Police bomb squads ask us for a remote-controlled robot that goes up to a suspect package in place of an officer. We want a six-wheeled machine with an arm and a claw, for streets, airfields and buildings.

1. It lifts and carries 10 kg in the claw.
2. It picks items off the ground, off a table 1 m ahead of its front tyres, and off shelves up to 2.2 m high.
3. It grips items from 30 to 180 mm across and can turn them right round in front of a camera.
4. It passes an 850 mm doorway. The chassis, without arm and aerials, fits a 1.3 m van bay.
5. It weighs no more than 225 kg, the limit of the squads' van ramps.
6. It drives at 4 km/h or more on tarmac, gravel and grass, climbs a 15 degree ramp with its load, and turns on the spot.
7. It runs for 2 hours on its own 24 V batteries. Crews change these in the field without touching other wiring. It also charges from the van's 48 V tether.
8. It works in rain.
9. By day or night, the operator sees the way ahead, the item from above, and the claw.
10. If power or the radio link fails, or someone hits the stop button, it halts and holds its load where it is.
11. Operators will drive the claw into kerbs and walls. That must not break the wrist.
12. The control link uses the squads' 458 MHz band.
13. We expect to sell 25 a year. This is a middle-priced product: cost matters, but less than a dependable arm. An ordinary workshop must be able to repair it.

Processes and suppliers are open.

**Design reasoning**

## What the loads come to

Three cases size the robot: 10 kg at full stretch, a turn on the spot, and a claw driven into a wall. I count the robot as 190 kg, or 200 kg loaded. At 25 a year no mould or press tool pays, so I use sheet, tube, bar and bought drives.

## Main choices

| Question | Chosen | Rejected, and why |
|---|---|---|
| Wheel drive | One gearmotor a side on the front axle, with chains to the other two wheels | Six wheel motors: where only one wheel grips, it gets a third of the side's 160 N m |
| Aiming the arm | Fixed shoulder; the robot turns | Turret: its bearing must carry the arm's 710 N m, and it sits above the batteries |
| Shoulder drive | Two screw jacks | Gearmotor on the pivot: 1,100 N m puts 360 MPa of shear in a 25 mm shaft |
| Reach | Telescope, 440 mm stroke | Fixed forearm: the load stays 440 mm further out while driving |
| Batteries | Two 12 V, 55 Ah lead | Lithium: lighter, but the tail weight is useful |

The batteries lie behind the middle axle. About the front axle they give 34 kg × 0.66 m = 22 kg m, against 13 kg m from the load at full reach.

## Wheels that must scrub sideways

The 350 mm tyres turn on axles 381 mm apart, and the robot is 763 mm wide. In a spot turn the front and rear wheels scrub: 0.7 × 1,960 N × 2/3 × 0.381 m = 349 N m. Over the 0.624 m track and a 0.175 m radius, that is 98 N m a side. The gearmotors give 70 N m rated and 160 N m peak, so turning is for short spells.

If one wheel takes all 160 N m, its chain pulls 160 / 0.058 = 2.8 kN; an 06B chain breaks at about 8.9 kN. The end axle housings slide in slots to tension the chains. Each axle runs in two 6205 bearings behind a lip seal.

## An arm pushed by jacks

The lower arm is a pair of milled trusses and swings from 20 to 100 degrees above level. The elbow jacks push from two anchor plates between the trusses. These loads use estimated link masses.

| Axis | Needs | Has |
|---|---|---|
| Shoulder, full reach | 710 N m | 4.4 kN × 0.235 m = 1,030 N m, rated at 900 |
| Elbow, forearm level, lower arm at 83 degrees | 380 N m | 6 kN × 0.075 m = 450 N m, rated at 430 |
| Telescope, lifting upright | 22 kg = 220 N | 1,000 N |
| Wrist pitch | 38 N m | 50 N m |
| Claw roll, load 100 mm off axis | 10 N m | 10 × 44/22, less losses = 19 N m |
| Grip, pads parallel | 98 N of friction | 2 × 228 N × 0.5 = 228 N |
| Head tilt | 4 kg × 9.81 × 0.11 m = 4.3 N m | 8 N m |

The elbow has the thinnest margin. Where its leverage reaches 155 mm, the current is cut back to hold it to 600 N m.

That limit protects the telescope's 25 × 25 × 3 tube from the jacks' own push. With 600 N m at the elbow, and the wrist's slip left out, the claw pushes 383 N, which bends the tube by 310 N m at the collar: 310,000 / 1,565 mm³ = 198 MPa, with the rounded corners counted. S355 carries that; S235 would leave little margin. The collar's square bore also stops the tube twisting.

The wheels can push harder: 0.7 × 1,960 N = 1,370 N. The elbow's worms don't yield, and a push whose line runs through the pitch axis doesn't slip the wrist's clutch. At a kerb 0.65 m below the elbow that makes 890 N m. Before release the drive controller needs a lower current limit for driving straight ahead, worked out from what tube and jacks bear; the ramp still takes 603 N.

## A wrist that gives way

The pitch gearmotor drives through a bronze drum, squeezed with 7.4 kN between the knuckle and a cap. It slips at 7.4 kN × 2 × 16 mm × 4/π × 0.25 = 75 N m, the gearbox's peak. The angle sensor reads the knuckle, so it stays true after a slip.

The roll shaft is hollow. The grip motor's lead runs down it from a slip ring, so the claw turns endlessly. A worm gearmotor and a 3:1 gear pair close both fingers and hold them without current. The pads open to 200 mm and meet at their tips. They lie parallel on an item 130 mm wide. Set parallel at 87 mm, they would splay by 21 degrees at 180 mm and hold only 2 × 217 N × (0.5 cos 21° − sin 21°) = 47 N there, or about 5 kg.

## Materials and processes

| Family | Material | Process, and what it asks |
|---|---|---|
| Hull, covers, boxes | 5052-H32 | Laser, brake, TIG: one thickness a piece |
| Trusses, shoulder brackets, wrist plates, claw body | 6061-T6 | Milled; related bores in one set-up |
| Knuckle, clutch cap | 7075-T6 | Milled; drum seat hard anodised |
| Forearm, guard frame | S235 | Sawn tube and laser plate, MIG; elbow hub reamed after welding |
| Telescope tube | S355 | Sawn, drilled, nickel plated |
| Axles | C45 | Turned, keyways milled |
| Axle housings | 6061-T6 | Turned; bearing and seal seats bored in one chucking |
| Cross shafts, roll shaft | Hardened shaft steel | Bought ground, then machined |
| Gears, finger pins | 42CrMo4 | Turned; gears hobbed and hardened; running fits ground |
| Bushes, collar, piston, drum | Phosphor bronze | Turned; square bore and keyway broached |
| Jaws | Acetal | Milled |
| Gaskets, battery pads | EPDM foam | Cut from sheet |

Motors, jacks, wheels, chains, cameras, the pan-tilt unit and the 458 MHz radio are bought.

## Rain, gas and cables

Deck and nose cover each sit on a closed foam frame, squeezed from 5 to 3.5 mm. Rain in the seam between them runs out through the sides. Gaiters seal the lift jacks.

Charging gas needs 0.05 × 12 cells × 55 Ah × 8 mA/Ah = 0.264 m³/h of air, or 28 × 0.264 = 7.4 cm² of opening. The door and the deck each have an 8 cm² vent.

Cables loop openly from deck to arm. Two coiled leads follow the telescope, with their spare turns stored in tubes.

## Building and servicing it

Weld the hull and frames first. Fit the electrics, axles and lift jacks, then close the deck. Hoist on the lower arm, dowel its brackets to the hull, and add the guard frame, chains and wheels. The forearm, elbow jacks and telescope follow. The wrist is built on the bench and hung on the telescope; claw and head are then built up in place. Batteries go in last, each wired to a keyed plug beforehand.

A crew changes batteries through the rear door. It has twelve screws, which seal it well but slow the job.

## Check against the brief

The model still lacks three changes that the table asks for: the roll drive's slip clutch, the wrist's sideways joint and the lower limit on drive current (11).

| Need | Verdict |
|---|---|
| 1. 10 kg | Arm, wrist and grip carry it by calculation; load-test the elbow |
| 2. Ground, table, shelf | Met: ground, with 50 mm to spare (lower arm at 20 degrees, forearm 40 below level, telescope in, jaws down); 1.15 m ahead; 2.3 m high, with the jaws 0.2 m past the tyres |
| 3. Grip 30–180 mm, full turn | Sizes and turn met, and the full load by calculation. At 180 mm the pads splay by 12 degrees, so a smooth, straight-sided item is held with 2 × 228 N × (0.5 cos 12° − sin 12°) = 128 N, against 98 N; that friction must be tested on wet items. At 30 mm they lean in by 22 degrees; with friction of 0.5 a round item would slip only beyond 26 |
| 4. Door and van | Met: 763 mm wide, 1,128 mm long |
| 5. 225 kg | Estimated 190 kg; to be weighed |
| 6. Speed | Met on tarmac, arm folded: 75 rpm × π × 0.35 m = 4.9 km/h; gravel and grass to be tested |
| 6. Ramp | 508 N slope + 95 N rolling, against 800 N rated; grip and tipping to be tested |
| 6. Spot turn | Met in short spells only: 98 N m a side against 70 rated; the motors' maker must say for how long |
| 7. Two hours | About 345 W × 2 h = 690 Wh of 1,320 Wh; to be tested |
| 7. Battery change, tether | Met: each battery has its own keyed plug, and the tether's 48 V feeds an 8 A charge regulator |
| 8. Rain | To be tested |
| 9. Views | Head, deck, claw and boom cameras and two lamps; night views to be tested |
| 10. Safe hold | Brakes, worms and screws hold unpowered; link loss to be tested |
| 11. Wrist | Clutch setting to be tested; it protects the pitch direction only, so the need is missed for sideways and twisting blows, and for pushes through the pitch axis until the drive current is limited as above. Before release the roll drive needs a slip clutch too, and the wrist a joint that gives sideways and springs back, since no motor could straighten it. Both must hold the 10 kg, on a side slope too, yet give below what the roll drive, cheeks and bearings are worked out to bear; the added weight must be checked against the elbow's thin margin |
| 12. 458 MHz | Met: modem and aerial are both for 458 MHz |
| 13. Cost | Not costed; parts and labour must be priced for 25 a year |
| 13. Repair | Drives, bearings and wheels are bought and come off with screws, circlips and a bearing puller; a new gear must be hobbed and hardened by a specialist, so finished spares of all five gears must be kept in stock for the workshop to fit |

Weak spots that stay open:

- With the arm out, the robot creeps at 0.25 m/s and keeps to slopes of 8 degrees. I estimate that it tips at 18 degrees there, and at 34 degrees with the arm folded. A tilt test must confirm both, and the squads must say whether creeping will do.
- The grip gearmotor's 20 N m is high for so flat a gearbox. A supplier must confirm it.
- If the current limit fails and both elbow jacks push with their full 3 kN, the telescope tube sees 930 / 600 × 198 = 307 MPa, close to S355's yield. A second, independent cut-off must be added.
- The controller must limit head tilt at some pan angles, to clear the tool blade and the forearm's tubes.

design.py (build123d, millimetres) builds the pieces and their assembly, and ends with product, the parts list, where each made piece names the folder of its shop programs. Its other words: bodies: what moves as one, the first standing still; joins: how the copies of a body hold; joints: a tree, each at 0 in the pose drawn; loose: taken away before the rest moves; stops: copies that meet at the end of a range; loops: pins that close a linkage; couples: gears, screws, belts and cables; rolls: how it runs on the floor; cables: drawn only; order: each copy with the way it comes from, and how far; show: about six seconds of the product at work; slack: loose by nature, but captive; along: threaded on before the wire is fixed; slings: cloth or cord fast to two bodies; yearly: how many are made in a year; spec: the ratings, loads, sizes and flows of such a product; drives: what moves each axis; tools: tool points with their payload; unit: two parts of one bought reducer or screw; tolerances: datums, sizes and fits that matter, by piece. Part 1 of 5:

FILE: design.py
"""Six-wheeled bomb disposal robot. The nose points to -y, and +x is the robot's left."""
import math
from contextlib import contextmanager

from build123d import *


PX, NX, PY, NY, PZ, NZ = (1, 0, 0), (-1, 0, 0), (0, 1, 0), (0, -1, 0), (0, 0, 1), (0, 0, -1)
SIDES = (-1, 1)
CUT = Mode.SUBTRACT
SLIP, TIGHT = 0.03, 0.03  # a reamed or bored hole over ground stock, and under a dowel that is pressed in
CLEAR = {3: 3.4, 4: 4.5, 5: 5.5, 6: 6.6, 8: 9, 10: 11, 12: 13}
PITCH = {3: 0.5, 4: 0.7, 5: 0.8, 6: 1, 8: 1.25, 10: 1.5, 12: 1.75}


def polar(r, angle, about=(0, 0)):
    return about[0] + r * math.cos(math.radians(angle)), about[1] + r * math.sin(math.radians(angle))


def bolt_circle(d, count=4, first=45, about=(0, 0)):
    return [polar(d / 2, first + 360 * k / count, about) for k in range(count)]


def grid(xs, ys):
    return [(x, y) for x in xs for y in ys]


def both(size):
    return -size, size


# Running gear. Stations along an axle count from the robot's middle plane.
TYRE_D, TYRE_W, RIM_D, BEAD_D, LUGS = 350, 140, 190, 152, 16
LUG_ROWS = [(-7, 0, 156, 175), (17, 8, 156, 175), (41, 15, 152, 173), (59, 20, 138, 169), (69.5, 22, 130, 152)]  # across, lag angle, root and crest radius
AXLE_Y, AXLE_Z, AXLE_PITCH, WHEEL_X, BEAD_X = -45, TYRE_D / 2, 381, 312, 43
AXLES = {"front": AXLE_Y - AXLE_PITCH, "middle": AXLE_Y, "rear": AXLE_Y + AXLE_PITCH}
VALVE_ANGLES = {"front": 115, "middle": 100, "rear": 250}
AXLE_D, AXLE_END, HUB_END, IDLER_START, DRIVE_START = 25, 341, 342, 120, 36
HOUSING_D, HOUSING_START, HOUSING_NECK, SPIGOT_D, SPIGOT_END, PILOT_L = 108, 119, (66, 163), 60, 203, 2.5
HOUSING_CIRCLE, GEARBOX_SCREWS, GEARBOX_HEADS, CLAMP_RING = 90, bolt_circle(80, 6, 30), (14, 10), (116, 2)
HOUSING_SCREWS = [polar(HOUSING_CIRCLE / 2, angle) for angle in (60, 120, 240, 300)]
BEARING_AT, BEARING_W, SEAL_AT = (125, 178), 15, 196
BEARING_END = BEARING_AT[1] + BEARING_W
CHAIN_PITCH, SPROCKET_TEETH, SPROCKET_AT, SPROCKET_END, CHAIN_X = 9.525, 38, 208, 255, (211, 229)  # ISO 606 06B; the rows leave room for a connecting link, whose clip faces outward
CHAIN_R = CHAIN_PITCH / 2 / math.sin(math.pi / SPROCKET_TEETH)
WHEEL_KEY, DRIVE_KEY = (264, 110), (76, 56)  # middle and length, DIN 6885 8 x 7
GEARBOX_W, MOTOR_RISE = 84, 15
TENSION_X, TENSION_TRAVEL = 172, (-2, 10)  # from a new chain's centres; 9.5 lets a pair of links be taken out

# Hull
HULL_X, SIDE_T, FLOOR_T, FLOOR_R = 200, 5, 4, 6
INSIDE_X = HULL_X - SIDE_T
NOSE_Y, CREASE_Y, REAR_Y, BELLY_Z, RIM_Z, NOSE_SLOPE = -530, -245, 440, 88, 382, 20
FLOOR_Z = BELLY_Z + FLOOR_T
NOSE_RUN = (CREASE_Y - NOSE_Y) / math.cos(math.radians(NOSE_SLOPE))
NOSE_Z = RIM_Z - NOSE_RUN * math.sin(math.radians(NOSE_SLOPE))
EAR_FOOT, EAR_TOP, EAR_Z = 285, 352, 436
DECK_T, COVER_T, COVER_X = 3, 2, HULL_X - 0.2
DECK_Z = RIM_Z + DECK_T
GASKET_T, GASKET_SET, STRIP_W = 3, 2, 10  # door and box covers sit on stops and squeeze the foam by a third
SEAL_T, SEAL_SET = 5, 3.5  # deck and nose cover sit on the hull's rim, each on a closed frame of foam
LEDGE_W, LEDGE_H, CREASE_W, CREASE_H = 20, 12, 30, 20
LEDGE_X, LEDGE_Z, OPENING_X = INSIDE_X - LEDGE_W / 2, -SEAL_SET - LEDGE_H / 2, INSIDE_X - LEDGE_W
RIDGE = SEAL_SET * math.tan(math.radians(NOSE_SLOPE / 2))
CREASE_DROP = (CREASE_W / 2 + RIDGE) * math.tan(math.radians(NOSE_SLOPE))
MITRE_Y = LEDGE_Z * math.tan(math.radians(NOSE_SLOPE)) - CREASE_W / 2 / math.cos(math.radians(NOSE_SLOPE))
DECK_LEDGE, DECK_SCREWS = (CREASE_Y + CREASE_W / 2, REAR_Y - FLOOR_T), (-200, -50, 100, 240, 330)
NOSE_LEDGE, NOSE_SCREWS = (-299, MITRE_Y), (-225, -40)
REAR_LEDGE_Y, FRONT_LEDGE_Y, REAR_SCREWS = DECK_LEDGE[1] - LEDGE_W / 2, NOSE_LEDGE[0] + LEDGE_W / 2, both(60)
DECK_HOLES = grid(both(LEDGE_X), DECK_SCREWS) + grid(REAR_SCREWS, (REAR_LEDGE_Y,))
NOSE_HOLES = grid(both(LEDGE_X), NOSE_SCREWS) + [(0, FRONT_LEDGE_Y)]
GUTTER, SCUPPER_L = 3, 24  # rain in the seam runs off between the two gaskets, and out past the guard's posts
RIB, RIB_T, RIB_Y = 25, 3, 25  # an angle under each cover's edge at the seam keeps it down on the foam
DRAIN_Y, DRAIN_D = -150, 12
SIDE_SCREWS = grid((165, 403), (361,))
NOSE_STUDS, NOSE_NUTS = grid(both(84), (152, 184)), grid(both(84), (122,))
TOGGLE_AT = (-100, 345)
PANEL, PANEL_HOLE = {"Stop button": (162, 330), "Key switch": (162, 270), "Tether socket": (-162, 270)}, 22.5  # IEC 60947
DECK_GROMMETS = [(-22, 195), (55, 195)]
GAITER_Y, GAITER_W, GAITER_L, GAITER_NECK = 60, 66, 170, 455
GAITER_SCREWS = grid(both(42), both(98))
BULKHEAD_Y, BULKHEAD_H = 92, 170
WAYS_X, WAYS_Z = (138, 172), 114  # cable ways through the bulkhead

# Batteries: they slide out through a door in the rear wall
BATTERY, POLE_STEP, POLE_X = (106, 277, 222), (36, 26), 28
BATTERY_X, BATTERY_Y, BATTERY_Z = BATTERY[0] / 2, BULKHEAD_Y + FLOOR_T, FLOOR_Z + 20
BATTERY_END = BATTERY_Y + BATTERY[1]
RUNNERS, RUNNER_END, RETAINER_Y, RETAINER_W = (-85, -21, 21, 85), 415, BATTERY_END + 24, 42
KEEPER_Y, KEEPER_PLAY, KEEPER_LIP = (BATTERY_Y, 408), 7, 20  # room for batteries and weldment that are each 2 mm off, and for swelling
KEEPER_X, KEEPER_Z = BATTERY[0] + KEEPER_PLAY, BATTERY_Z + BATTERY[2] + KEEPER_PLAY
KEEPER_PAD, PAD_RAMP, SIDE_PAD_Z, TOP_PAD_X = (240, 10, 10), (30, 6), 245, 96  # foam takes up that room
BATTERY_PLUG, PLUG_L, SOCKET_L, CONTACT, SOCKET_AT = (55, 25), 55, 70, 13, (187, 224)  # the sockets lie on the rear wall, beside the hatch
SOCKET_SCREWS = grid(both(14), (14,))
HATCH_X, HATCH_Z, DOOR_X, DOOR_Z = KEEPER_X, (111.5, KEEPER_Z), KEEPER_X + 21, (99, KEEPER_Z + 21)
DOOR_SCREWS = grid(both(HATCH_X + 11), (125, 190, 260, 325)) + grid(both(45), (105, KEEPER_Z + 11))
BREATHER_D, BREATHER_Z, DECK_BREATHER = 40, 205, (147, 300)  # air comes in at the door and leaves through the deck, by 8 cm2 each, to EN 50272

# Electrics: under the nose cover, on a plate that leads their heat into the belly
PLATE_T, ROW_Y, FOOT = 8, -332, 7
MODULES = {"Charger": ((-97, ROW_Y), (100, 50, 56)), "Drive controller": ((90, ROW_Y), (130, 76, 42)), "Minus bar": ((-104, -262), (100, 24, 24)),
           "Contactor": ((0, -260), (46, 44, 56)), "Converter": ((0, -212), (44, 40, 28)), "Tilt sensor": ((96, -261), (30, 24, 14))}  # place and size
FUSE_BLOCK, FUSE_Y, FUSE_PITCH = (120, 60, 40), -432, 22

# Guard frame, from the corner of its front posts
GUARD = Pos(0, -252, 453) * Rot(3, 0, 0)
GUARD_TUBE, RAIL_X, RAIL_Y, REAR_BAR_Y, POST_H, COPE = 25, 335, (-160, 775), 752, 170, 6
POST_BOLTS, POST_PIN, PIN_SOCKET, PIN_FOOT = (-110, -152), (8, 50), (14, 26), -145
RADIO, RADIO_AT, RADIO_SCREWS, RADIO_PLATE_T = (40, 80, 132), (-234, 728, 42), (20, 70), 8
RADIO_LUG, LUG_T = (-20, -36), 3
CRUSH = {6: (7, 10), 8: (9, 12)}  # sleeves where a bolt clamps a tube, welded in and dressed flush
WHIP_X, WHIP_L, WHIP_LEAN = 295, 1080, 11

# Lower arm: -y runs along it from the shoulder
SHOULDER, ARM_RISE = (425, 488), 30
LOWER = Pos(0, *SHOULDER) * Rot(-ARM_RISE, 0, 0)
ELBOW, LIFT_PIN, ANCHOR_PIN = (-665, 45), (-250, 0), (-110, 92)
TRUSS_X, TRUSS_T, CHORD, CHORD_END, TRUSS_TOP, TRUSS_END = 190, 30, 15, -658, 80, -690
SHOULDER_D, SHAFT_D, BRACKET_T, ELBOW_CAP = 25, 20, 12, (36, 6)
BRACKET_BOLTS = [(376, 410), (420, 410)]
BRACKET_SCREW, BRACKET_DOWELS = (400, 424), [(398, 400), (432, 427)]
ANCHOR_X, ANCHOR_T, EYE_W = 100, 15, 29
FLAT, TRUSS_MIDDLES, ANCHOR_MIDDLES = (9, 1), both(TRUSS_X - TRUSS_T / 2), both(ANCHOR_X + ANCHOR_T / 2)  # each set screw sits in a sunk flat
ARM_FLATS, SHOULDER_FLATS = {180: TRUSS_MIDDLES}, {90: TRUSS_MIDDLES, 0: ANCHOR_MIDDLES}  # by their angle round the shaft
CHORD_SEAM, SEAM = [(-620, CHORD - 2), (-45, CHORD - 2)], (2, 0.5)
TRUSS_STUDS, GUIDE_SCREWS, LAMP_SCREWS = [(-652, 72), (-634, 28)], both(7), (-328, -352)
LIFT_X, LIFT_BASE, LIFT_TUBE = 85, (-172, 140), 485
ELBOW_JACK_X = (-85, 40)
LAMP_D, LAMP_DEPTH, LAMP_BEND, LAMP_DROP, LAMP_T = 125, 55, -303, 71, 5
CLIP_T, CLIP_REACH, TRUSS_CLIP, RISER_CLIP = 1.5, 12, (-70, -5), (-110, 35)  # cable clips

# Electronics boxes
BOARD, BOARD_T, STANDOFF_H = (100, 76), 1.6, 8
BOARD_HOLES = grid(both(45), both(33))
BOARD_INLET, BOARD_OUTLETS, BOARD_BUS, BOARD_SENSORS = (-43.5, -16), [(-0.5, 33), (29.5, 33)], (33, -33), [(45.5, 0), (45.5, -19)]
TRAY_T, GROMMET_D = 3, 26
BOX_WALL, BOX_COVER_T, BOX_RIM_W, BOX_RIM_T = 2, 3, 15, 6
WALL_UNITS = {"Power strip": ((60, 22, 18), grid(both(22), (0,))), "Signal strip": ((110, 22, 18), grid(both(47), (0,))), "Video switch": ((70, 42, 18), grid(both(22), both(14)))}  # size and screws
DECK_BOX = dict(size=(240, 160, 67), boards=(-51, 51), feet=grid(both(90), both(50)), screws=(-85, 0, 85), ports=[(-22, -1), (16, -1), (95, -1), (0, 1), (-93, -1)], port_z=42,
                units={"Power strip": (-70, 1, 16), "Signal strip": (40, 1, 16)})
ARM_BOX = dict(size=(380, 126, 70), boards=(-106, 0, 106), feet=grid(both(175), both(40)), screws=(-150, -50, 50, 150), ports=[(100, -1), (-130, 1), (-90, 1), (15, 1)], port_z=44,
               units={"Power strip": (-50, 1, 16), "Signal strip": (75, 1, 16), "Video switch": (-133, -1, 36)})
EARTH_SCREW = (33, 50)
DECK_BOX_Y, ARM_BOX_Y = 315, -334
DECK_BOX_AT, ARM_BOX_AT = Pos(0, DECK_BOX_Y, DECK_Z), LOWER * Pos(0, ARM_BOX_Y, TRUSS_TOP)
DECK_CAMERA_AT, DECK_CAMERA_D, CAMERA_SCREWS = (-52, 48), 46, grid((0,), both(8))
TIE_MOUNTS, TIE_Z = grid((-110,), (68, -14, -68)), 6

# Forearm: -y runs along it from the elbow
FORE_DROP = 23
FORE = LOWER * Pos(0, *ELBOW) * Rot(ARM_RISE + FORE_DROP, 0, 0)
HUB_X, HUB_D, HUB_BORE, LEVER_X, LEVER_T, LEVER_PIN = 128, 40, 25, 115, 6, (-25, -153)
BEAM, BEAM_Z, BEAM_REAR, BOOM_X, BOOM_TIP, BEAM_X, BEAM_TIP = 30, 100, -85, 120, -795, -80, -495
BEAM_UNDER, BEAM_TOP = BEAM_Z - BEAM / 2, BEAM_Z + BEAM / 2
BEAM_H, BEAM_WALL = 50, 3
CROSS_Y, CROSS_BOLTS = (-105, -293, -372), (-22, 18)
BLADE_Y, PAD_Y, BOOM_NUTS, TOOL_SCREW = -280, -570, (-205, -425), (75, 19)
TELE_X, TELE_Z, TELE_D, TELE_TAIL, TELE_MOUTH = -120, 75, 45, 84, -748
TAIL_SCREWS, TAIL_T = [(10, 33), (-19, -30)], 6
SLEEVE, SLEEVE_OFF, SLEEVE_Y, END_T = 60, (-5, -5), (-580, -380), 5
FAIRLEAD_AT, FAIRLEAD_SCREWS = (-54, -7), both(20)
GUIDE_D, GUIDES = 28, {"Long guide tube": (-128, -685, 300), "Short guide tube": (-100, -690, 190)}  # x, mouth, length
GUIDE_Z = TELE_Z + SLEEVE_OFF[1] + (SLEEVE + GUIDE_D) / 2
COIL_D, COIL_TURNS, COIL_PITCH = 19, 9, {"Long guide tube": 13, "Short guide tube": 18}  # ahead of each mouth
COIL_STORED = {"Long guide tube": (30, 9), "Short guide tube": (24, 7)}  # turns inside each tube, and their pitch
JUNCTION_Y, JUNCTION_Z, JUNCTION = -470, 64, (96, 50, 30)
INNER, INNER_Y, PISTON_L = 25, (-919, -46), 40
INNER_WALL = 3
INNER_BORE = INNER - 2 * INNER_WALL
STROKE, COLLAR_L, STOP_SEAT = (INNER_Y[1] + PISTON_L - TELE_TAIL, 350), 35, 8
STOP_TUBE_L = INNER_Y[1] + STOP_SEAT - STROKE[1] - TELE_MOUTH - COLLAR_L
COLLAR_SCREW, PISTON_SCREW, KNUCKLE_BOLTS = 14, 16, (17, 49)
TANG, TANG_L, TANG_NECK, TANG_REBATE, TANG_SCREWS = INNER_BORE - 0.7, 66, 6, 2.5, (8, 58)
NUT_AT, NUT_L = 12, 24
SIGHT_AT, SIGHT_SCREWS, BOOM_CAMERA_AT = (48, -425), both(14), (153, CROSS_Y[2])

# Wrist: z runs up the roll axis from the top of the case
PITCH_AT, WRIST_LEAN, PITCH_OFF = (-955, 63), 10, (111, -27)
WRIST = FORE * Pos(TELE_X, *PITCH_AT) * Rot(-FORE_DROP - WRIST_LEAN, 0, 0) * Pos(0, -PITCH_OFF[0], -PITCH_OFF[1])
CASE, CASE_Y, CASE_WALL, CASE_Z = (75, 85), 14.5, 4, (-107, -4)
CASE_REAR = CASE_Y + CASE[1] / 2
LID_UNDER, BASE_TOP, POCKET_Z, BASE_UNDER, GEAR_COVER_T = -12, -101, -110, -123, 10
COVER_DOWELS, KEEPER_SCREWS = grid(both(28), (CASE_Y,)), grid(both(21.5), (0,))
TIE_SCREWS, PLUG_AT, RING_SCREWS = grid(both(26), (-17, 46)), (-22, 24), bolt_circle(42, 2, 0)
RING_LEAD = (14, 16)
KNUCKLE_W, YOKE_W, YOKE_T, CHEEK_T, PITCH_D, PITCH_PILOT = 46, 50, 18, 12, 20, 32
# Slip clutch: a cap squeezes a drum on the pitch gearbox's shaft with 7.4 kN; its two screws are set so that it slips at 75 N m
DRUM_D, DRUM_L, CAP_W, CAP_H, CAP_GAP, CAP_SEAT, CAP_POCKET, CAP_SCREWS = 32, 33, 56, 24, 1, 10, 15, both(22)
SPRING_WASHER, SPRING_SET, SPRINGS = (6.4, 14, 1.5), 1.8, 3  # DIN 6796, 2 high when free
YOKE_SECTION = [(s * (YOKE_W / 2 - u), CASE_REAR + v) for s in SIDES for u, v in ((3, 0), (0, 3), (0, YOKE_T))[::s]]  # bevelled for flush welds
YOKE_SCREWS, YOKE_DOWELS = grid((CASE_REAR + 10,), (-30, -50)), grid((CASE_REAR + 10,), (-17, -63))
PITCH_SCREWS, SENSOR_SCREWS = bolt_circle(48), bolt_circle(38, 2, 0)
ROLL_TEETH, ROLL_MOTOR_Y, ROLL_SHAFT, ROLL_FLATS, ROLL_MESH = (44, 22), 33, (-168.5, -4), (-128, -147), (-122, -111)  # module 1
ROLL_SCREWS, ROLL_KEYS, ROLL_KEY_L, ROLL_HUB_D = bolt_circle(31), (-120, -146), 16, 30  # DIN 6885 6 x 6
SEAT_6802, SEAT_6804, SEAT_6902 = 23.99, 31.99, 27.99  # N7
PINION_SEATS = [(14.99, BASE_UNDER - 5, BASE_UNDER), (15.01, BASE_TOP - 7, BASE_TOP - 2.3)]  # g6 below, where the gear cover's bearing slides on, and k6 above
BACKLASH, SIDE_PLUG = 0.1, (30, -55)

# Claw: drawn in the plane of its fingers, with z toward the front
CLAW = WRIST * Rot(90, 0, 0)
CLAW_W, CLAW_TOP, CLAW_ROOF, CLAW_FOOT, CLAW_BACK, CLAW_GAP, CLAW_COVER_T = 125, -138, -165, -220, -24, 14.5, 7
FINGER_X, FINGER_Y, FINGER_T, FINGER_GEAR_W, GRIP_TEETH = 27, -195, 4, 20, (54, 18)  # module 1
GRIP_PINION_ANGLE, GRIP_MESH, JOURNAL_D, JOURNAL_SEAT, JOURNAL_L, GRIP_SQUARE, SQUARE_L = 65, both(13.8), 15, 17, 10, 10, 15
GRIP_PINION = polar(sum(GRIP_TEETH) / 2, GRIP_PINION_ANGLE, (FINGER_X, FINGER_Y))
FINGER_SET = -5.75 * 360 / GRIP_TEETH[0]  # a quarter pitch off a tooth, so that two like gears mesh
GEAR_SCREWS, JAW_SCREWS = [polar(17, FINGER_SET + a) for a in both(24)], [(60, -52), (76, -68)]
GEAR_DOWELS = [polar(17, FINGER_SET + a) for a in both(75)]  # they carry the grip's torque from gear to plates
DOWEL_POSITION = 0.04  # one jig reams their holes in gear and plates
JAW_KNEE, JAW_SLANT, PAD_START, PAD, PAD_SCREWS = (63, -90), 10, 7.2, (36, 30, 8), grid(both(9), (0,))  # this slant sets the pads parallel at 130 mm
JAW_TIP = polar(PAD_START + PAD[0], JAW_SLANT - 90, JAW_KNEE)
GRIP_RANGE, HEEL_X = (-10, 35.6), (28.5, 35)
CLAW_SCREWS, GRIP_MOTOR_SCREWS = [(-54, -156), (-22, -150), (22, -150)], [(34, -143), (56, -186), (-42, -145), (-42, -186)]
CLAW_TIE, PIN_D, BUSH_SEAT = (0, -213), 10, 12
BUSH_WALL, BUSH_GRIP, RUNNING = 1.005, 0.07, 0.05  # ISO 3547 wrapped bushes close as they are pressed in; pins this far under size then keep 0.04 of play
FINGER_PIN = (9, 45)  # its journal's ends
GRIP_MOTOR_T, LEAD_HOLE_Y, DISH_Y, DISH_D, DISH_TILT = 34, -159, -288, 180, -6

# Head: from its tilt axis
PAN_AT, TILT_Z, HEAD_DROP, PEDESTAL_T = (-69, -245), 204, 41, 6
PAN_Z, PAN_LEAD = BEAM_TOP + PEDESTAL_T, (PAN_AT[0] + 14, PAN_AT[1])
HEAD = FORE * Pos(*PAN_AT, TILT_Z) * Rot(HEAD_DROP - FORE_DROP, 0, 0)
HEAD_W, HEAD_Y, HEAD_Z, FACE_Y, VISOR = 186, (-78, 218), (32, 135), -42, 50
HOOD_SCREWS, HOOD_EARTH, HOOD_GAP = grid((15, 103, 186), (52,)), (-80, -26), 4
HOOD_FLAP, HEAD_SEAL_W, HEAD_SQUEEZE = 40, 16, 1  # foam inside the tray's end walls stands proud, and the hood presses it back
PAN_SCREWS, CRADLE_SCREWS = bolt_circle(52), grid(both(41), both(16))
ZOOM_AT, SPOT_AT, SENSOR_AT = (-39, 94), (56, 81), (12, 58)
LENSES = {"Zoom camera": (ZOOM_AT, 62), "Spot lamp": (SPOT_AT, 56), "Wide camera": (SENSOR_AT, 24)}
HEAD_UNIT_SCREWS = {"Zoom camera": grid((ZOOM_AT[0],), (60, 140)), "Spot lamp": grid((SPOT_AT[0],), (-10, 45)), "Wide camera": grid((SENSOR_AT[0],), (42, 60))}
ROOF_CAMERA_AT, RANGEFINDER_AT, ROOF_SCREWS, LENS_Z = (0, -15), (69, -32), both(15), 37
LENS_SCREWS = bolt_circle(63, 4, 0)
EYEPIECES, HEAD_GROMMET = (21, 54), (40, 110)


# ---------------------------------------------------------------- features

def on(at, way=PZ, x=None):
    """A place whose z points that way."""
    return Plane(at, x_dir=x, z_dir=way).location


def side(x, y=0, z=0):
    """A place for what is drawn in side view: its x and y lie along y and z."""
    return on((x, y, z), PX, PY)


def spot(frame, *point):
    return tuple((frame * Pos(*point)).position)


def aim(frame, way):
    return tuple((frame * Pos(*way)).position - frame.position)


def outline(*corners, plane=Plane.XY):
    """A sketch through corners (x, y), or (x, y, radius) where they are rounded."""
    with BuildSketch() as sketch:
        with BuildLine():
            Polyline([c[:2] for c in corners], close=True)
        make_face()
        for x, y, radius in (c for c in corners if len(c) == 3):
            fillet(sketch.vertices().sort_by_distance((x, y, 0))[0], radius)
    return plane * sketch.sketch


def plate(thickness, *corners, plane=Plane.XY, mode=Mode.ADD):
    extrude(outline(*corners, plane=plane), thickness, dir=plane.z_dir, mode=mode)


def turned(*corners, at=Location(), mode=Mode.ADD):
    """Revolves a half section about z. Corners are (diameter, z), or (diameter, z, chamfer)."""
    points, ring = [], [Vector(c[0] / 2, c[1]) for c in corners]
    for k, corner in enumerate(corners):
        near = (ring[k - 1], ring[(k + 1) % len(ring)])
        points += [ring[k] + (p - ring[k]).normalized() * corner[2] for p in near] if len(corner) == 3 else [ring[k]]
    revolve(at * outline(*[(p.X, p.Y) for p in points], plane=Plane.XZ), Axis.Z.located(at), mode=mode)


def block(xs, ys, zs, radius=0, mode=Mode.ADD):
    """A block between limits, with its edges along z rounded."""
    corners = [(xs[0], ys[0]), (xs[1], ys[0]), (xs[1], ys[1]), (xs[0], ys[1])]
    plate(zs[1] - zs[0], *[(*c, radius) if radius else c for c in corners], plane=Plane.XY.offset(zs[0]), mode=mode)


def boss(at, way, d, length, mode=Mode.ADD):
    with Locations(on(at, way)):
        Cylinder(d / 2, length, align=(Align.CENTER, Align.CENTER, Align.MIN), mode=mode)


def bore(at, way, d, depth, lead=0):
    """A hole, with a lead-in chamfer or countersink at its mouth."""
    mouth = [(d + 2 * lead, 0), (d, lead)] if lead else [(d, 0)]
    turned((0, 0), *mouth, (d, depth), (0, depth), at=on(at, way), mode=CUT)


def holes(points, d, top, depth=None, lead=0):
    """Holes down from the face at z = top, through to z = 0 if no depth is given."""
    for x, y in points:
        bore((x, y, top), NZ, d, depth or top, lead)


def fold(edge, out, up, width, t, r, leg, angle=90, wing=0):
    """A flange bent toward up. edge is the middle of the bend's start, on the face that becomes its outside; wing widens the leg."""
    across = Plane(edge, x_dir=out, z_dir=Vector(out).cross(Vector(up)))
    centre, end = (0, r + t), angle - 90
    with BuildSketch(across) as bend:
        with BuildLine():
            inner, outer = CenterArc(centre, r, -90, angle), CenterArc(centre, r + t, -90, angle)
            Line(inner @ 0, outer @ 0)
            Line(inner @ 1, outer @ 1)
        make_face()
    extrude(bend.sketch, width / 2, both=True)
    a, b = polar(r, end, centre), polar(r + t, end, centre)
    extrude(outline(a, b, polar(leg, angle, b), polar(leg, angle, a), plane=across), width / 2 + wing, both=True)


def seam(plane, middle, size, radius):
    """The joint line round a case of this section."""
    with BuildSketch(plane) as line:
        with Locations(middle):
            Rectangle(size[0] + 2, size[1] + 2)
            RectangleRounded(size[0] - 1.6, size[1] - 1.6, radius, mode=CUT)
    extrude(line.sketch, 0.8, mode=CUT)


def square_tube(size, plane, start, end, wall=2, deep=None):
    with BuildSketch(plane.offset(start)) as section:
        RectangleRounded(deep or size, size, 1.5 * wall)
        RectangleRounded((deep or size) - 2 * wall, size - 2 * wall, 0.5 * wall, mode=CUT)
    extrude(section.sketch, end - start)


def gear_teeth(teeth, z0, z1):
    """Module 1 involute teeth with a 20 degree pressure angle; one tooth lies on +x."""
    pitch, pressure = teeth / 2, math.radians(20)
    base, root, tip = pitch * math.cos(pressure), pitch - 1.25, pitch + 1
    involute = lambda a: math.tan(a) - a
    half = lambda r: math.degrees((math.pi / 2 - BACKLASH) / teeth + involute(pressure) - involute(math.acos(min(base / r, 1))))
    start = max(base, root)
    with BuildSketch(Plane.XY.offset(z0)) as wheel:
        with BuildLine():
            for k in range(teeth):
                middle = 360 * k / teeth
                for s in SIDES:
                    ThreePointArc([polar(r, middle + s * half(r)) for r in (start, (start + tip) / 2, tip)])
                    if start > root:
                        Line(polar(root, middle + s * half(root)), polar(start, middle + s * half(start)))
                Line(polar(tip, middle - half(tip)), polar(tip, middle + half(tip)))
                Line(polar(root, middle + half(root)), polar(root, middle + 360 / teeth - half(root)))
        make_face()
    extrude(wheel.sketch, z1 - z0, dir=PZ)


def make_ring(inside, outside, length, edge=0):
    """Washers, spacers, tubes, seals and bearing rings."""
    with BuildPart() as piece:
        turned(*[(d, z, edge) if edge else (d, z) for d, z in ((inside, 0), (outside, 0), (outside, length), (inside, length))])
    return piece.part


def make_pin(d, length, edge=0.5):
    with BuildPart() as piece:
        turned((0, 0), (d, 0, edge), (d, length, edge), (0, length))
    return piece.part


# ---------------------------------------------------------------- standard parts

HEX = {4: 7, 5: 8, 6: 10, 8: 13, 10: 16, 12: 18}
SCREWS = {"Cap screw": "ISO4762", "Button screw": "ISO7380", "Sunk screw": "ISO10642", "Hex bolt": "ISO4017", "Set screw": "ISO4026"}


def hexagon(flats, z0, z1, mode=Mode.ADD):
    plate(z1 - z0, *bolt_circle(flats / math.cos(math.pi / 6), 6, 0), plane=Plane.XY.offset(z0), mode=mode)


def make_screw(kind, d, length):
    shank, key = [(0, -length), (d, -length, min(0.12 * d, 0.6))], {3: 2, 4: 2.5, 5: 3, 6: 4, 8: 5}.get(d)
    with BuildPart() as piece:
        if kind == "Cap screw":
            head = {3: 5.5, 4: 7, 5: 8.5, 6: 10, 8: 13, 10: 16, 12: 18}[d]
            turned(*shank, (d, 0), (head, 0), (head, d, d / 10), (0, d))
            hexagon({3: 2.5, 4: 3, 5: 4, 6: 5, 8: 6, 10: 8, 12: 10}[d], 0.45 * d, d, CUT)
        elif kind == "Button screw":
            head, high = {3: 5.7, 4: 7.6, 5: 9.5, 6: 10.5, 8: 14}[d], 0.55 * d
            turned(*shank, (d, 0), (head, 0), (head, 0.15 * high), (0.9 * head, 0.4 * high), (0.5 * head, high), (0, high))
            hexagon(key, 0.4 * high, high, CUT)
        elif kind == "Sunk screw":
            turned(*shank, (d, -0.62 * d), (2.24 * d, 0), (0, 0))
            hexagon(key, -0.44 * d, 0, CUT)
        elif kind == "Hex bolt":
            turned(*shank, (d, 0), (0, 0))
            hexagon(HEX[d], 0, {6: 4, 8: 5.3, 10: 6.4}[d])
        else:
            turned(*shank, (d, 0), (0, 0))
            hexagon(d / 2, -0.45 * d, 0, CUT)
    return piece.part


def make_lock_nut(d):
    body, top = {4: (3.2, 5), 5: (4.7, 6.2), 6: (5.2, 7), 8: (6.8, 9.2), 10: (8.4, 11.4)}[d]
    with BuildPart() as piece:
        hexagon(HEX[d], 0, body)
        turned((0, body), (0.94 * HEX[d], body), (0.8 * HEX[d], top), (0, top))
        holes([(0, 0)], d, top)
    return piece.part


def make_wing_nut():
    with BuildPart() as piece:
        turned((0, 0), (12, 0), (9.6, 7.8), (0, 7.8))
        for s in SIDES:
            plate(2.4, (4 * s, 2), (11.4 * s, 7.2), (15 * s, 13.8), (10.2 * s, 15.6), (4 * s, 7.5), plane=Plane.XZ.offset(-1.2))
        holes([(0, 0)], 6, 7.8)
    return piece.part


CLINCH = {4: (5.4, 7.9, 2), 5: (6.4, 8.7, 2), 6: (8.7, 11, 10)}  # hole, body, height


def make_clinch_nut(d, blind=False):
    hole, body, high = CLINCH[d]
    shank = hole + 0.08 * blind
    with BuildPart() as piece:  # without the undercut that the sheet flows into
        turned((0, -0.9), (shank, -0.9), (shank, 0), (body, 0), (body, high), (0, high))
        bore((0, 0, -1), PZ, d, high if blind else high + 1)
    return piece.part


def make_cable_clip(d):
    """A rubber-lined P-clip, from its screw; the cable runs along y."""
    eye = on((d / 2 + CLIP_REACH, -6, d / 2 + CLIP_T), PY)
    with BuildPart() as piece:
        block((-6, d / 2 + CLIP_REACH), both(6), (0, CLIP_T))
        boss(eye.position, PY, d + 2 * CLIP_T - 0.2, 12)
        bore(eye.position, PY, d, 12)
        holes([(0, 0)], 6.4, CLIP_T)
    return piece.part


def make_tie_mount():
    """A stick-on base and its tie; the cable runs along y."""
    with BuildPart() as piece:
        block(both(7), both(7), (0, 3), 2)
        boss((0, -1.5, TIE_Z), PY, 8, 3)
        block((1, 6), both(2.5), (TIE_Z + 2.5, TIE_Z + 6), 1)
        bore((0, -7, TIE_Z), PY, 5.4, 14)
    return piece.part


def make_circlip(inside, outside, thickness):
    with BuildPart() as piece:
        turned((inside, 0), (outside, 0), (outside, thickness), (inside, thickness))
        block((0, outside), both(inside / 8), (0, thickness), mode=CUT)
    return piece.part


def make_key(length, width=8, height=7):
    with BuildPart() as piece:
        with BuildSketch():
            SlotOverall(length - 0.2, width)
        extrude(amount=height)
    return piece.part


def make_grommet(panel):
    """Its flange lies on z = 0, and its bead snaps behind the panel."""
    with BuildPart() as piece:  # without the membrane that grips and seals the cables
        turned((21, 2), (GROMMET_D + 5, 2, 1), (GROMMET_D + 5, 0), (GROMMET_D, 0), (GROMMET_D, -panel), (GROMMET_D + 1.6, -panel), (GROMMET_D - 1, -panel - 2), (21, -panel - 2))
    return piece.part


# ---------------------------------------------------------------- hull

RIM, NOSE, ACROSS = Pos(0, 0, RIM_Z), Pos(0, CREASE_Y, RIM_Z) * Rot(NOSE_SLOPE, 0, 0), Rot(0, 0, 90)


def make_hull_side():
    corner, travel, shift = FLOOR_R + FLOOR_T, TENSION_TRAVEL[1] - TENSION_TRAVEL[0], sum(TENSION_TRAVEL) / 2
    scupper = [(CREASE_Y + GUTTER, RIM_Z), (CREASE_Y + GUTTER, RIM_Z - SEAL_SET), *[spot(NOSE, 0, -SCUPPER_L, z)[1:] for z in (-SEAL_T, 0)]]
    with BuildPart() as piece:
        plate(SIDE_T, (NOSE_Y, BELLY_Z, corner), (REAR_Y, BELLY_Z, corner), (REAR_Y, EAR_Z, 3), (EAR_TOP, EAR_Z, 5), (EAR_FOOT, RIM_Z, 3), *scupper, (NOSE_Y, NOSE_Z))
        with BuildSketch():
            with Locations((AXLE_Y, AXLE_Z)):
                Circle(SPIGOT_D / 2 + 0.2)
                with Locations(HOUSING_SCREWS):
                    Circle(CLEAR[8] / 2)
            with Locations(grid((AXLES["front"] - shift, AXLES["rear"] + shift), (AXLE_Z,))):  # slots to tension the chains
                SlotCenterToCenter(travel, SPIGOT_D + 0.4)
                with Locations(HOUSING_SCREWS):
                    SlotCenterToCenter(travel, CLEAR[8])
        extrude(amount=SIDE_T, mode=CUT)
        holes([LIFT_BASE], SHAFT_D + 0.4, SIDE_T)
        holes([BRACKET_SCREW, *[spot(GUARD, 0, 0, z)[1:] for z in POST_BOLTS]], CLEAR[8], SIDE_T)
        holes(BRACKET_BOLTS, CLEAR[10], SIDE_T)
        holes(BRACKET_DOWELS, 6 + SLIP, SIDE_T)
        holes([TOGGLE_AT], 12.5, SIDE_T)
        holes(SIDE_SCREWS, 4, SIDE_T)
    return piece.part


def feet(size, at=(0, 0)):
    """The two screws of a flanged case."""
    return [(at[0] + x, at[1]) for x in both(size[0] / 2 + FOOT)]


def make_hull_floor():
    """Nose plate, belly and rear wall in one."""
    corner, width = FLOOR_R + FLOOR_T, 2 * INSIDE_X
    tension = grid(both(TENSION_X), (AXLE_Z,))
    sockets = [(s * (SOCKET_AT[0] - along), SOCKET_AT[1] + across) for s in SIDES for across, along in SOCKET_SCREWS]
    with BuildPart() as piece:
        block(both(INSIDE_X), (NOSE_Y + corner, REAR_Y - corner), (0, FLOOR_T))
        fold((0, NOSE_Y + corner, 0), NY, PZ, width, FLOOR_T, FLOOR_R, NOSE_Z - BELLY_Z - corner)
        fold((0, REAR_Y - corner, 0), PY, PZ, width, FLOOR_T, FLOOR_R, RIM_Z - BELLY_Z - corner)
        for points, d in ((tension, CLEAR[10]), (NOSE_STUDS, 6), (NOSE_NUTS, CLINCH[6][0])):
            for x, z in points:
                bore((x, NOSE_Y, z - BELLY_Z), PY, d, FLOOR_T)
        for points, d in ((tension, CLEAR[10]), (PANEL.values(), PANEL_HOLE), (DOOR_SCREWS, 7.1), (sockets, CLEAR[4])):
            for x, z in points:
                bore((x, REAR_Y, z - BELLY_Z), NY, d, FLOOR_T)
        holes([(0, DRAIN_Y)], DRAIN_D, FLOOR_T)
        with BuildSketch(Plane.XZ.offset(-REAR_Y)):
            with Locations((0, sum(HATCH_Z) / 2 - BELLY_Z)):
                RectangleRounded(2 * HATCH_X, HATCH_Z[1] - HATCH_Z[0], 3)
        extrude(amount=FLOOR_T, mode=CUT)
    return piece.part


def make_bulkhead():
    with BuildPart() as piece:
        plate(FLOOR_T, (8 - INSIDE_X, 0), (INSIDE_X - 8, 0), (INSIDE_X, 8), (INSIDE_X, BULKHEAD_H), (-INSIDE_X, BULKHEAD_H), (-INSIDE_X, 8))
        holes([(s * x, WAYS_Z - FLOOR_Z) for s in SIDES for x in WAYS_X], GROMMET_D, FLOOR_T)
    return piece.part


def make_ledge(span, screws=(), mitre=0):
    lean = LEDGE_H / 2 * math.tan(math.radians(mitre))
    with BuildPart() as piece:
        plate(LEDGE_W, (span[0], -LEDGE_H / 2), (span[1] - lean, -LEDGE_H / 2), (span[1] + lean, LEDGE_H / 2), (span[0], LEDGE_H / 2), plane=Plane.YZ.offset(-LEDGE_W / 2))
        holes(grid((0,), screws), 5, LEDGE_H / 2, LEDGE_H)
    return piece.part


def make_crease_ledge():
    """It runs from side to side under the seam, and carries both covers' gaskets."""
    half = CREASE_W / 2
    with BuildPart() as piece:
        plate(2 * INSIDE_X, (-half, -CREASE_H), (half, -CREASE_H), (half, 0), (RIDGE, 0), (-half, -CREASE_DROP), plane=Plane.YZ.offset(-INSIDE_X))
    return piece.part


def make_cover_gasket(span, opening, screws):
    with BuildPart() as piece:
        block(both(INSIDE_X), span, (0, SEAL_T))
        block(both(OPENING_X), opening, (0, SEAL_T), 2, CUT)
        holes(screws, 6, SEAL_T)
    return piece.part


def make_deck_gasket():
    return make_cover_gasket((CREASE_Y + GUTTER, DECK_LEDGE[1]), (CREASE_Y + GUTTER + STRIP_W, DECK_LEDGE[1] - LEDGE_W), DECK_HOLES)


def make_nose_gasket():
    return make_cover_gasket((NOSE_LEDGE[0], -GUTTER), (NOSE_LEDGE[0] + LEDGE_W, -GUTTER - STRIP_W), NOSE_HOLES)


def make_cover_rib():
    length = 2 * (OPENING_X - 2)
    with BuildPart() as piece:
        plate(length, (0, 0), (RIB, 0), (RIB, RIB_T), (RIB_T, RIB_T), (RIB_T, RIB), (0, RIB), plane=Plane.YZ.offset(-length / 2))
    return piece.part


def make_drain_valve():
    """Its lips let water out of the belly and none in."""
    with BuildPart() as piece:
        turned((6, 3), (DRAIN_D + 6, 3, 1), (DRAIN_D + 6, 0), (DRAIN_D, 0), (DRAIN_D, -FLOOR_T), (DRAIN_D + 1.6, -FLOOR_T), (DRAIN_D - 1, -FLOOR_T - 2), (6, -FLOOR_T - 2))
        block(both(DRAIN_D), both(1.5), (-FLOOR_T - 2, -FLOOR_T), mode=CUT)
        for s in SIDES:
            plate(8, (0.1 * s, 3), (4 * s, 3), (0.8 * s, 8), (0.1 * s, 8), plane=Plane.YZ.offset(-4))
    return piece.part


def make_deck():
    edge, neck, lip = COVER_X, INSIDE_X - 0.5, (CREASE_Y + 17, EAR_FOOT - 12)
    half = [(edge - 2, CREASE_Y), (edge - 2, CREASE_Y + 12), (edge, CREASE_Y + 14), (edge, EAR_FOOT - 6), (neck, EAR_FOOT - 3), (neck, REAR_Y, 2)]
    with BuildPart() as piece:
        plate(DECK_T, *half, *[(-c[0], *c[1:]) for c in reversed(half)])
        for s in SIDES:
            fold((s * edge, sum(lip) / 2, DECK_T), (s, 0, 0), NZ, lip[1] - lip[0], DECK_T, 4, 11)
            holes([(s * LIFT_X + x, GAITER_Y + y) for x, y in GAITER_SCREWS], CLINCH[4][0], DECK_T)
        with BuildSketch():
            with Locations(grid(both(LIFT_X), (GAITER_Y,))):
                SlotOverall(GAITER_L - 4, GAITER_W - 6, rotation=90)
        extrude(amount=DECK_T, mode=CUT)
        holes(DECK_HOLES, CLEAR[5], DECK_T)
        holes([(x, DECK_BOX_Y + y) for x, y in DECK_BOX["feet"]], CLINCH[5][0], DECK_T)
        holes(DECK_GROMMETS, GROMMET_D, DECK_T)
        holes([DECK_BREATHER], BREATHER_D + 0.5, DECK_T)
    return piece.part


def make_nose_cover():
    edge, front, top = COVER_X, -NOSE_RUN, -0.5
    half = [(edge, front), (edge, -27), (edge - 2, -25), (edge - 2, top)]
    with BuildPart() as piece:
        plate(COVER_T, *half, *[(-x, y) for x, y in reversed(half)])
        fold((0, front, COVER_T), NY, NZ, 2 * edge, COVER_T, 2, 15, 90 - NOSE_SLOPE)
        for s in SIDES:
            fold((s * edge, (front - 30) / 2, COVER_T), (s, 0, 0), NZ, -30 - front - 2, COVER_T, 2, 13)
        holes(NOSE_HOLES, CLEAR[5], COVER_T)
    return piece.part


def make_gaiter_frame():
    with BuildPart() as piece:
        with BuildSketch():
            RectangleRounded(GAITER_W + 38, GAITER_L + 46, 4)
            SlotOverall(GAITER_L + 6, GAITER_W + 4, rotation=90, mode=CUT)
        extrude(amount=DECK_T)
        holes(GAITER_SCREWS, CLEAR[4], DECK_T)
    return piece.part


def jack_line(start, end):
    """The place of a jack that stands on start with its +y toward end, and its length between the eyes."""
    dy, dz = end[1] - start[1], end[2] - start[2]
    return Pos(*start) * Rot(math.degrees(math.atan2(dz, dy)), 0, 0), math.hypot(dy, dz)


LIFT, LIFT_L = jack_line((0, *LIFT_BASE), spot(LOWER, 0, *LIFT_PIN))
PUSH, PUSH_L = jack_line(spot(FORE, 0, *LEVER_PIN), spot(LOWER, 0, *ANCHOR_PIN))


def make_gaiter():
    neck = Plane(Pos(0, -GAITER_Y, -DECK_Z) * LIFT * on((0, GAITER_NECK, 0), PY, NZ))
    foot = Plane((0, 0, 2), x_dir=PY, z_dir=PZ)
    with BuildPart() as piece:
        block(both(GAITER_W / 2 + 17), both(GAITER_L / 2 + 21), (0, 2), 4)
        for wall, mode in ((0, Mode.ADD), (2.5, CUT)):
            with BuildSketch(foot):
                Ellipse(GAITER_L / 2 - wall, GAITER_W / 2 - wall)
            with BuildSketch(neck):
                Circle(22.5 - wall)
            loft(ruled=True, mode=mode)
            boss(neck.origin, neck.z_dir, 45 - 2 * wall, 26, mode)
        with BuildSketch(foot):
            Ellipse(GAITER_L / 2 - 2.5, GAITER_W / 2 - 2.5)
        extrude(amount=-2, mode=CUT)
        holes(GAITER_SCREWS, CLEAR[4], 2)
    return piece.part


def make_hose_clip():
    with BuildPart() as piece:
        turned((44.4, 0), (46, 0), (46, 12), (44.4, 12))
        block((22.5, 31), both(9), (0, 12), 2)
    return piece.part


def make_battery_runner():
    with BuildPart() as piece:
        block(both(LEDGE_H / 2), (BATTERY_Y, RUNNER_END), both(LEDGE_W / 2))
        holes([(0, RETAINER_Y)], 6, LEDGE_W / 2, LEDGE_W)
    return piece.part


def make_battery_keeper():
    """A Z section, drawn on its web, with z toward the battery, which slides in between its pads. The rear axle's housing goes in through a window."""
    length, bend, high = KEEPER_Y[1] - KEEPER_Y[0], TRAY_T + 4, KEEPER_Z - FLOOR_Z + TRAY_T
    with BuildPart() as piece:
        block((bend, high - bend), both(length / 2), (-TRAY_T, 0))
        fold((high - bend, 0, -TRAY_T), PX, PZ, length, TRAY_T, 4, KEEPER_LIP)
        fold((bend, 0, 0), NX, NZ, length, TRAY_T, 4, 12)
        holes(grid((AXLE_Z - FLOOR_Z,), both(AXLES["rear"] - sum(KEEPER_Y) / 2)), HOUSING_D + 4, 0, TRAY_T)
    return piece.part


def make_keeper_pad():
    """Its ramp faces the hatch."""
    (length, high, width), (run, fall) = KEEPER_PAD, PAD_RAMP
    with BuildPart() as piece:  # without the slip tape on the face that the battery rubs
        plate(width, (0, 0), (length, 0), (length, high - fall), (length - run, high), (0, high), plane=Plane.XY.offset(-width / 2))
    return piece.part


def make_battery_retainer():
    """Its slots let its pad be set against the batteries once they are home."""
    bend = TRAY_T + 4
    with BuildPart() as piece:
        block(both(100), (GASKET_SET + bend, RETAINER_W), (0, TRAY_T))
        fold((0, GASKET_SET + bend, 0), NY, PZ, 200, TRAY_T, 4, 23)
        with BuildSketch():
            with Locations(grid(RUNNERS[::3], (RETAINER_Y - BATTERY_END,))):
                SlotCenterToCenter(6, CLEAR[6], rotation=90)
        extrude(amount=TRAY_T, mode=CUT)
    return piece.part


def make_battery_pad():
    with BuildPart() as piece:
        block(both(STRIP_W / 2), both(90), (0, GASKET_T))
    return piece.part


def make_door():
    with BuildPart() as piece:
        block(both(DOOR_X), DOOR_Z, (0, FLOOR_T), 8)
        holes(DOOR_SCREWS, CLEAR[4], FLOOR_T)
        holes([(0, BREATHER_Z)], BREATHER_D + 0.5, FLOOR_T)
    return piece.part

def make_door_gasket():
    with BuildPart() as piece:
        block(both(DOOR_X), (DOOR_Z[0] - 1, DOOR_Z[1]), (0, GASKET_T), 8)
        block(both(HATCH_X), HATCH_Z, (0, GASKET_T), 3, CUT)
        holes(DOOR_SCREWS, 7.2, GASKET_T)
    return piece.part


def make_breather():
    with BuildPart() as piece:
        turned((33, -10), (BREATHER_D, -10), (BREATHER_D, 0), (46, 0), (46, 3), (38, 3), (38, 18), (49, 18), (49, 9), (52, 9), (52, 21, 2), (0, 21), (0, 18), (33, 18))
        with Locations((0, 0, 12.5)), PolarLocations(18, 8):
            Box(6, 10, 11, mode=CUT)
    return piece.part


def make_electrics_plate():
    half = [(40, -514, 4), (40, ROW_Y - 40, 4), (178, ROW_Y - 40, 4), (178, ROW_Y + 86, 4), (40, ROW_Y + 86, 4), (40, -190, 4)]
    with BuildPart() as piece:
        plate(PLATE_T, *half, *[(-x, y, r) for x, y, r in reversed(half)])
        holes([foot for at, size in MODULES.values() for foot in feet(size, at)], 4, PLATE_T)
        holes([foot[::-1] for foot in feet(FUSE_BLOCK, (FUSE_Y, 0))], 4, PLATE_T)
    return piece.part


POLES, POLE_Z = grid(both(POLE_X), (BATTERY[1] - POLE_STEP[0] / 2,)), BATTERY[2] - POLE_STEP[1] + 4


def make_battery():
    """Its handle, and the step with both poles, are at the end that faces the door."""
    (w, length, high), (tread, rise) = BATTERY, POLE_STEP
    with BuildPart() as piece:
        block(both(w / 2), (0, length), (0, high), 4)
        chamfer(piece.faces().sort_by(Axis.Z)[-1].edges(), 3)
        block(both(w / 2), (length - tread, length), (high - rise, high), mode=CUT)
        plate(16, (-48, length), (48, length), (48, length + 32, 12), (-48, length + 32, 12), plane=Plane.XY.offset(high / 2))
        plate(16, (-41, length), (41, length), (41, length + 25, 5), (-41, length + 25, 5), plane=Plane.XY.offset(high / 2), mode=CUT)
        for x, y in POLES:
            boss((x, y, POLE_Z), NZ, 16, 4)
        holes(POLES, 6, POLE_Z, 10)
    return piece.part


def make_pole_fuse():
    with BuildPart() as piece:
        block(both(10), both(10), (0, 12), 2)
        boss((0, 0, 0), NZ, 6, 8)
    return piece.part


def make_pole_terminal():
    with BuildPart() as piece:
        turned((0, -8), (6, -8), (6, 0), (20, 0), (20, 12, 2), (0, 12))
    return piece.part


def make_battery_socket():
    """Drawn on its mounting face, with z toward its mouth. Both cables are bolted on at one edge."""
    w, thick = BATTERY_PLUG
    with BuildPart() as piece:
        block(both(w / 2), (-thick, 0), (0, SOCKET_L), 3)
        block(both(w / 2 - 3), (3 - thick, -3), (SOCKET_L - 20, SOCKET_L), 2, CUT)
        for x, z in SOCKET_SCREWS:
            bore((x, 0, z), NY, 4, 10)
    return piece.part


def make_battery_plug():
    """Its sprung contacts grip in the socket."""
    w, thick = BATTERY_PLUG
    with BuildPart() as piece:
        block(both(w / 2), (-thick, 0), (0, PLUG_L), 3)
        block(both(w / 2 - 3), (3 - thick - TIGHT, TIGHT - 3), (-20, 0), 2)
    return piece.part


def make_module(size, fins=0):
    """A flanged electrical case."""
    w, d, h = size
    with BuildPart() as piece:
        block(both(w / 2), both(d / 2), (0, h), 3)
        block(both(w / 2 + 2 * FOOT), both(10), (0, 3), 3)
        holes(feet(size), CLEAR[4], 3)
        if fins:
            with Locations((0, 0, h)), GridLocations(8, 0, fins, 1):
                Box(4, d, 16, mode=CUT)
    return piece.part


def make_panel_unit(kind):
    """A 22 mm panel fitting, with its collar on z = 0."""
    front = {"Stop button": [(30, 8), (20, 8), (20, 16), (40, 16), (40, 26, 5), (0, 26)], "Key switch": [(30, 14, 2), (0, 14)], "Tether socket": [(30, 4), (26, 4), (26, 20), (21, 20), (21, 6), (0, 6)]}[kind]
    with BuildPart() as piece:
        turned((0, -40), (20, -40), (20, -14), (22, -14), (22, 0), (30, 0), *front)
        if kind == "Key switch":
            block(both(1), both(10), (14, 36))
    return piece.part


def make_panel_nut(d, flats, high):
    with BuildPart() as piece:
        hexagon(flats, 0, high)
        holes([(0, 0)], d, high)
    return piece.part


def make_toggle_switch():
    with BuildPart() as piece:
        block(both(15), both(9), (-24, 0), 2)
        turned((0, 0), (12, 0), (12, 11), (4, 11), (6, 36, 1), (0, 36))
    return piece.part


# ---------------------------------------------------------------- running gear

def make_axle_housing(driven=False):
    """Bored from the outer end for two 6205 bearings, a DIN 472 circlip and a 32 x 52 x 7 seal. The driven one has a pilot for its gearbox."""
    start, (neck, step) = HOUSING_START - PILOT_L * driven, (SPIGOT_D, HOUSING_START) if driven else HOUSING_NECK
    groove = [(52, BEARING_END + 2.15), (55, BEARING_END + 2.15), (55, BEARING_END), (52, BEARING_END)]
    with BuildPart() as piece:
        turned((46, start, 0.5), (neck, start, 0.5), (neck, step), (HOUSING_D, step, 1), (HOUSING_D, INSIDE_X, 1), (SPIGOT_D, INSIDE_X), (SPIGOT_D, SPIGOT_END, 1),
               (52, SPIGOT_END, 1), *groove, (52, BEARING_AT[0]), (46, BEARING_AT[0]))
        holes(HOUSING_SCREWS, 8, INSIDE_X, 25)
        bore((HOUSING_D / 2, 0, TENSION_X), NX, 10, 32)
        if driven:
            holes(GEARBOX_SCREWS, CLEAR[8], INSIDE_X, INSIDE_X - HOUSING_START)
            holes(GEARBOX_SCREWS, GEARBOX_HEADS[0], INSIDE_X, GEARBOX_HEADS[1])
    return piece.part


def make_clamp_ring():
    """It bridges and covers the slots in the hull's side."""
    d, thick = CLAMP_RING
    with BuildPart() as piece:
        boss((0, 0, 0), PZ, d, thick)
        holes([(0, 0)], SPIGOT_D + 0.4, thick)
        holes(HOUSING_SCREWS, 8.4, thick)
    return piece.part


def make_axle(driven=False):
    clip, slip, seat = BEARING_AT[0], AXLE_D - 0.04, AXLE_D + 0.01
    start = DRIVE_START if driven else IDLER_START
    with BuildPart() as piece:
        turned((0, start), (slip, start, 1), (slip, clip - 1.3), (23.9, clip - 1.3), (23.9, clip), (seat, clip), (seat, BEARING_END), (32, BEARING_END, 0.5),
               (32, SPROCKET_AT, 1), (slip, SPROCKET_AT), (slip, AXLE_END, 1), (0, AXLE_END))
        holes([(0, 0)], 12, AXLE_END, 30)
        with BuildSketch(Plane.YZ.offset(AXLE_D / 2 - 4)):
            for middle, length in (WHEEL_KEY, DRIVE_KEY)[:1 + driven]:
                with Locations((0, middle)):
                    SlotOverall(length, 8, rotation=90)
        extrude(amount=5, mode=CUT)
    return piece.part


def keyed_bore(z0, z1):
    """25 H7 with a DIN 6885 keyway."""
    bore((0, 0, z0), PZ, AXLE_D, z1 - z0, 1)
    block((0, AXLE_D / 2 + 3.3), both(4.02), (z0, z1), mode=CUT)


def make_sprocket():
    """Two rows of teeth, for two single chains. A hex key reaches the housing's screws through the six holes."""
    with BuildPart() as piece:
        boss((0, 0, SPROCKET_AT), PZ, 50, SPROCKET_END - SPROCKET_AT)
        boss((0, 0, CHAIN_X[0]), PZ, 2 * CHAIN_R - 8.4, CHAIN_X[1] - CHAIN_X[0])
        with BuildSketch(*[Plane.XY.offset(z) for z in CHAIN_X]):
            Circle(CHAIN_R + 4)
            with PolarLocations(CHAIN_R, SPROCKET_TEETH):
                Polygon((-3.2, -1.2), (0, -3.3), (4.5, -4.6), (4.5, 4.6), (0, 3.3), (-3.2, 1.2), align=None, mode=CUT)
        extrude(amount=2.65, both=True)
        keyed_bore(SPROCKET_AT, SPROCKET_END)
        holes(bolt_circle(HOUSING_CIRCLE, 6, 0), 10, SPROCKET_END, SPROCKET_END - SPROCKET_AT)
    return piece.part


def make_chain():
    with BuildPart() as piece:
        with BuildSketch(Plane.XY.offset(2.86), Plane.XY.offset(-5.36)):  # link plates as two bands
            SlotCenterToCenter(AXLE_PITCH, 2 * CHAIN_R + 8.2)
            SlotCenterToCenter(AXLE_PITCH, 2 * CHAIN_R - 8.2, mode=CUT)
        extrude(amount=2.5)
        with GridLocations(CHAIN_PITCH, 2 * CHAIN_R, 33, 2):
            Cylinder(6.35 / 2, 5.72)
    return piece.part


def make_tyre():
    bead = BEAD_D / 2
    with BuildPart() as piece:
        with BuildSketch(Plane.XZ):
            with BuildLine():
                Polyline((94, -BEAD_X - 4), (bead, -BEAD_X), (bead, BEAD_X), (94, BEAD_X + 4))
                for s in SIDES:
                    ThreePointArc((94, (BEAD_X + 4) * s), (128, (TYRE_W / 2 - 1) * s), (156, 55 * s))
                ThreePointArc((156, -55), (164, 0), (156, 55))
            make_face()
        revolve(axis=Axis.Z)
        lugs = []
        for s in SIDES:
            with BuildPart(mode=Mode.PRIVATE) as lug:
                for across, lag, root, crest in LUG_ROWS:
                    with BuildSketch(Plane.XY.offset(s * across)):
                        Polygon(polar(root, -lag - 4.6), polar(crest, -lag - 2.6), polar(crest, -lag + 2.6), polar(root, -lag + 4.6), align=None)
                loft(ruled=True)
            lugs += [Rot(0, 0, (k + (s + 1) / 4) * 360 / LUGS) * lug.part for k in range(LUGS)]
        add(lugs)
        for s in SIDES:  # the rib round each sidewall
            turned((208, 56 * s), (210, 62 * s), (218, 65 * s), (224, 62 * s))
        turned((BEAD_D - 2, -33), (196, -38), (252, -59), (298, -48), (312, 0), (298, 48), (252, 59), (196, 38), (BEAD_D - 2, 33), mode=CUT)
    return piece.part


VALVE = on((76, 0, 13), (-3, 0, 4))


def make_rim():
    hub = (SPROCKET_END - WHEEL_X, HUB_END - WHEEL_X)
    flange = [(d, BEAD_X + z) for d, z in ((BEAD_D, 0), (RIM_D - 2, 4), (RIM_D, 9), (RIM_D - 5, 9), (RIM_D - 7, 6), (BEAD_D - 5, 2))]
    with BuildPart() as piece:
        turned((0, hub[0]), (40, hub[0], 1), (40, 0), (70, 0), (110, -8), (BEAD_D - 5, -2), *[(d, -z) for d, z in reversed(flange)], *flange,
               (BEAD_D - 5, 6), (132, 0), (110, -4), (70, 4), (40, 4), (40, hub[1], 1), (0, hub[1]))
        keyed_bore(*hub)
        turned((0, -6), (8, -6), (8, 14), (0, 14), at=VALVE, mode=CUT)
    return piece.part


def make_valve():
    with BuildPart() as piece:
        turned((0, -6), (8, -6), (8, 18), (6, 20), (6, 28), (8, 28), (8, 38, 1), (0, 38))
    return piece.part


def make_drive_gearmotor():
    """Size 50 hollow-shaft worm gearbox, motor and brake; it mounts by either face."""
    lean, half = Rot(0, 0, MOTOR_RISE), GEARBOX_W / 2
    with BuildPart() as piece:
        turned((0, -half), (96, -half), (96, 4 - half), (112, 4 - half, 3), (112, half - 4, 3), (96, half - 4), (96, half), (0, half))
        plate(64, (-60, 18, 6), (72, 18, 6), (72, 82, 6), (-60, 82, 6), plane=Plane(lean).offset(-32))
        turned((0, 70), (84, 70), (84, 80), (92, 80), (92, 232, 3), (74, 232), (74, 266, 3), (0, 266), at=lean * on((0, 50, 0), PX))
        holes([(0, 0)], 38.1, half, GEARBOX_W)
        holes([(0, 0)], 83, 12.05, 24.1)
        for s in SIDES:
            bore((0, 0, s * half), (0, 0, -s), SPIGOT_D + 0.05, PILOT_L + 0.5)
            for x, y in GEARBOX_SCREWS:
                bore((x, y, s * half), (0, 0, -s), 8, 18)
    return piece.part


def make_drive_sleeve():
    with BuildPart() as piece:
        Cylinder(19, GEARBOX_W)
        Cylinder(41, 24)  # the worm wheel
        keyed_bore(*both(GEARBOX_W / 2))
    return piece.part


# ---------------------------------------------------------------- guard frame and aerials

def make_post():
    half = GUARD_TUBE / 2
    with BuildPart() as piece:
        square_tube(GUARD_TUBE, Plane.XY, -POST_H, GUARD_TUBE)
        split(bisect_by=Plane((0, 0, 0), z_dir=(-1, 0, -1)))
        for z in POST_BOLTS:
            bore((half, 0, z), NX, CRUSH[8][1] + 0.2, GUARD_TUBE)
    return piece.part


POST_X = HULL_X + GUARD_TUBE / 2
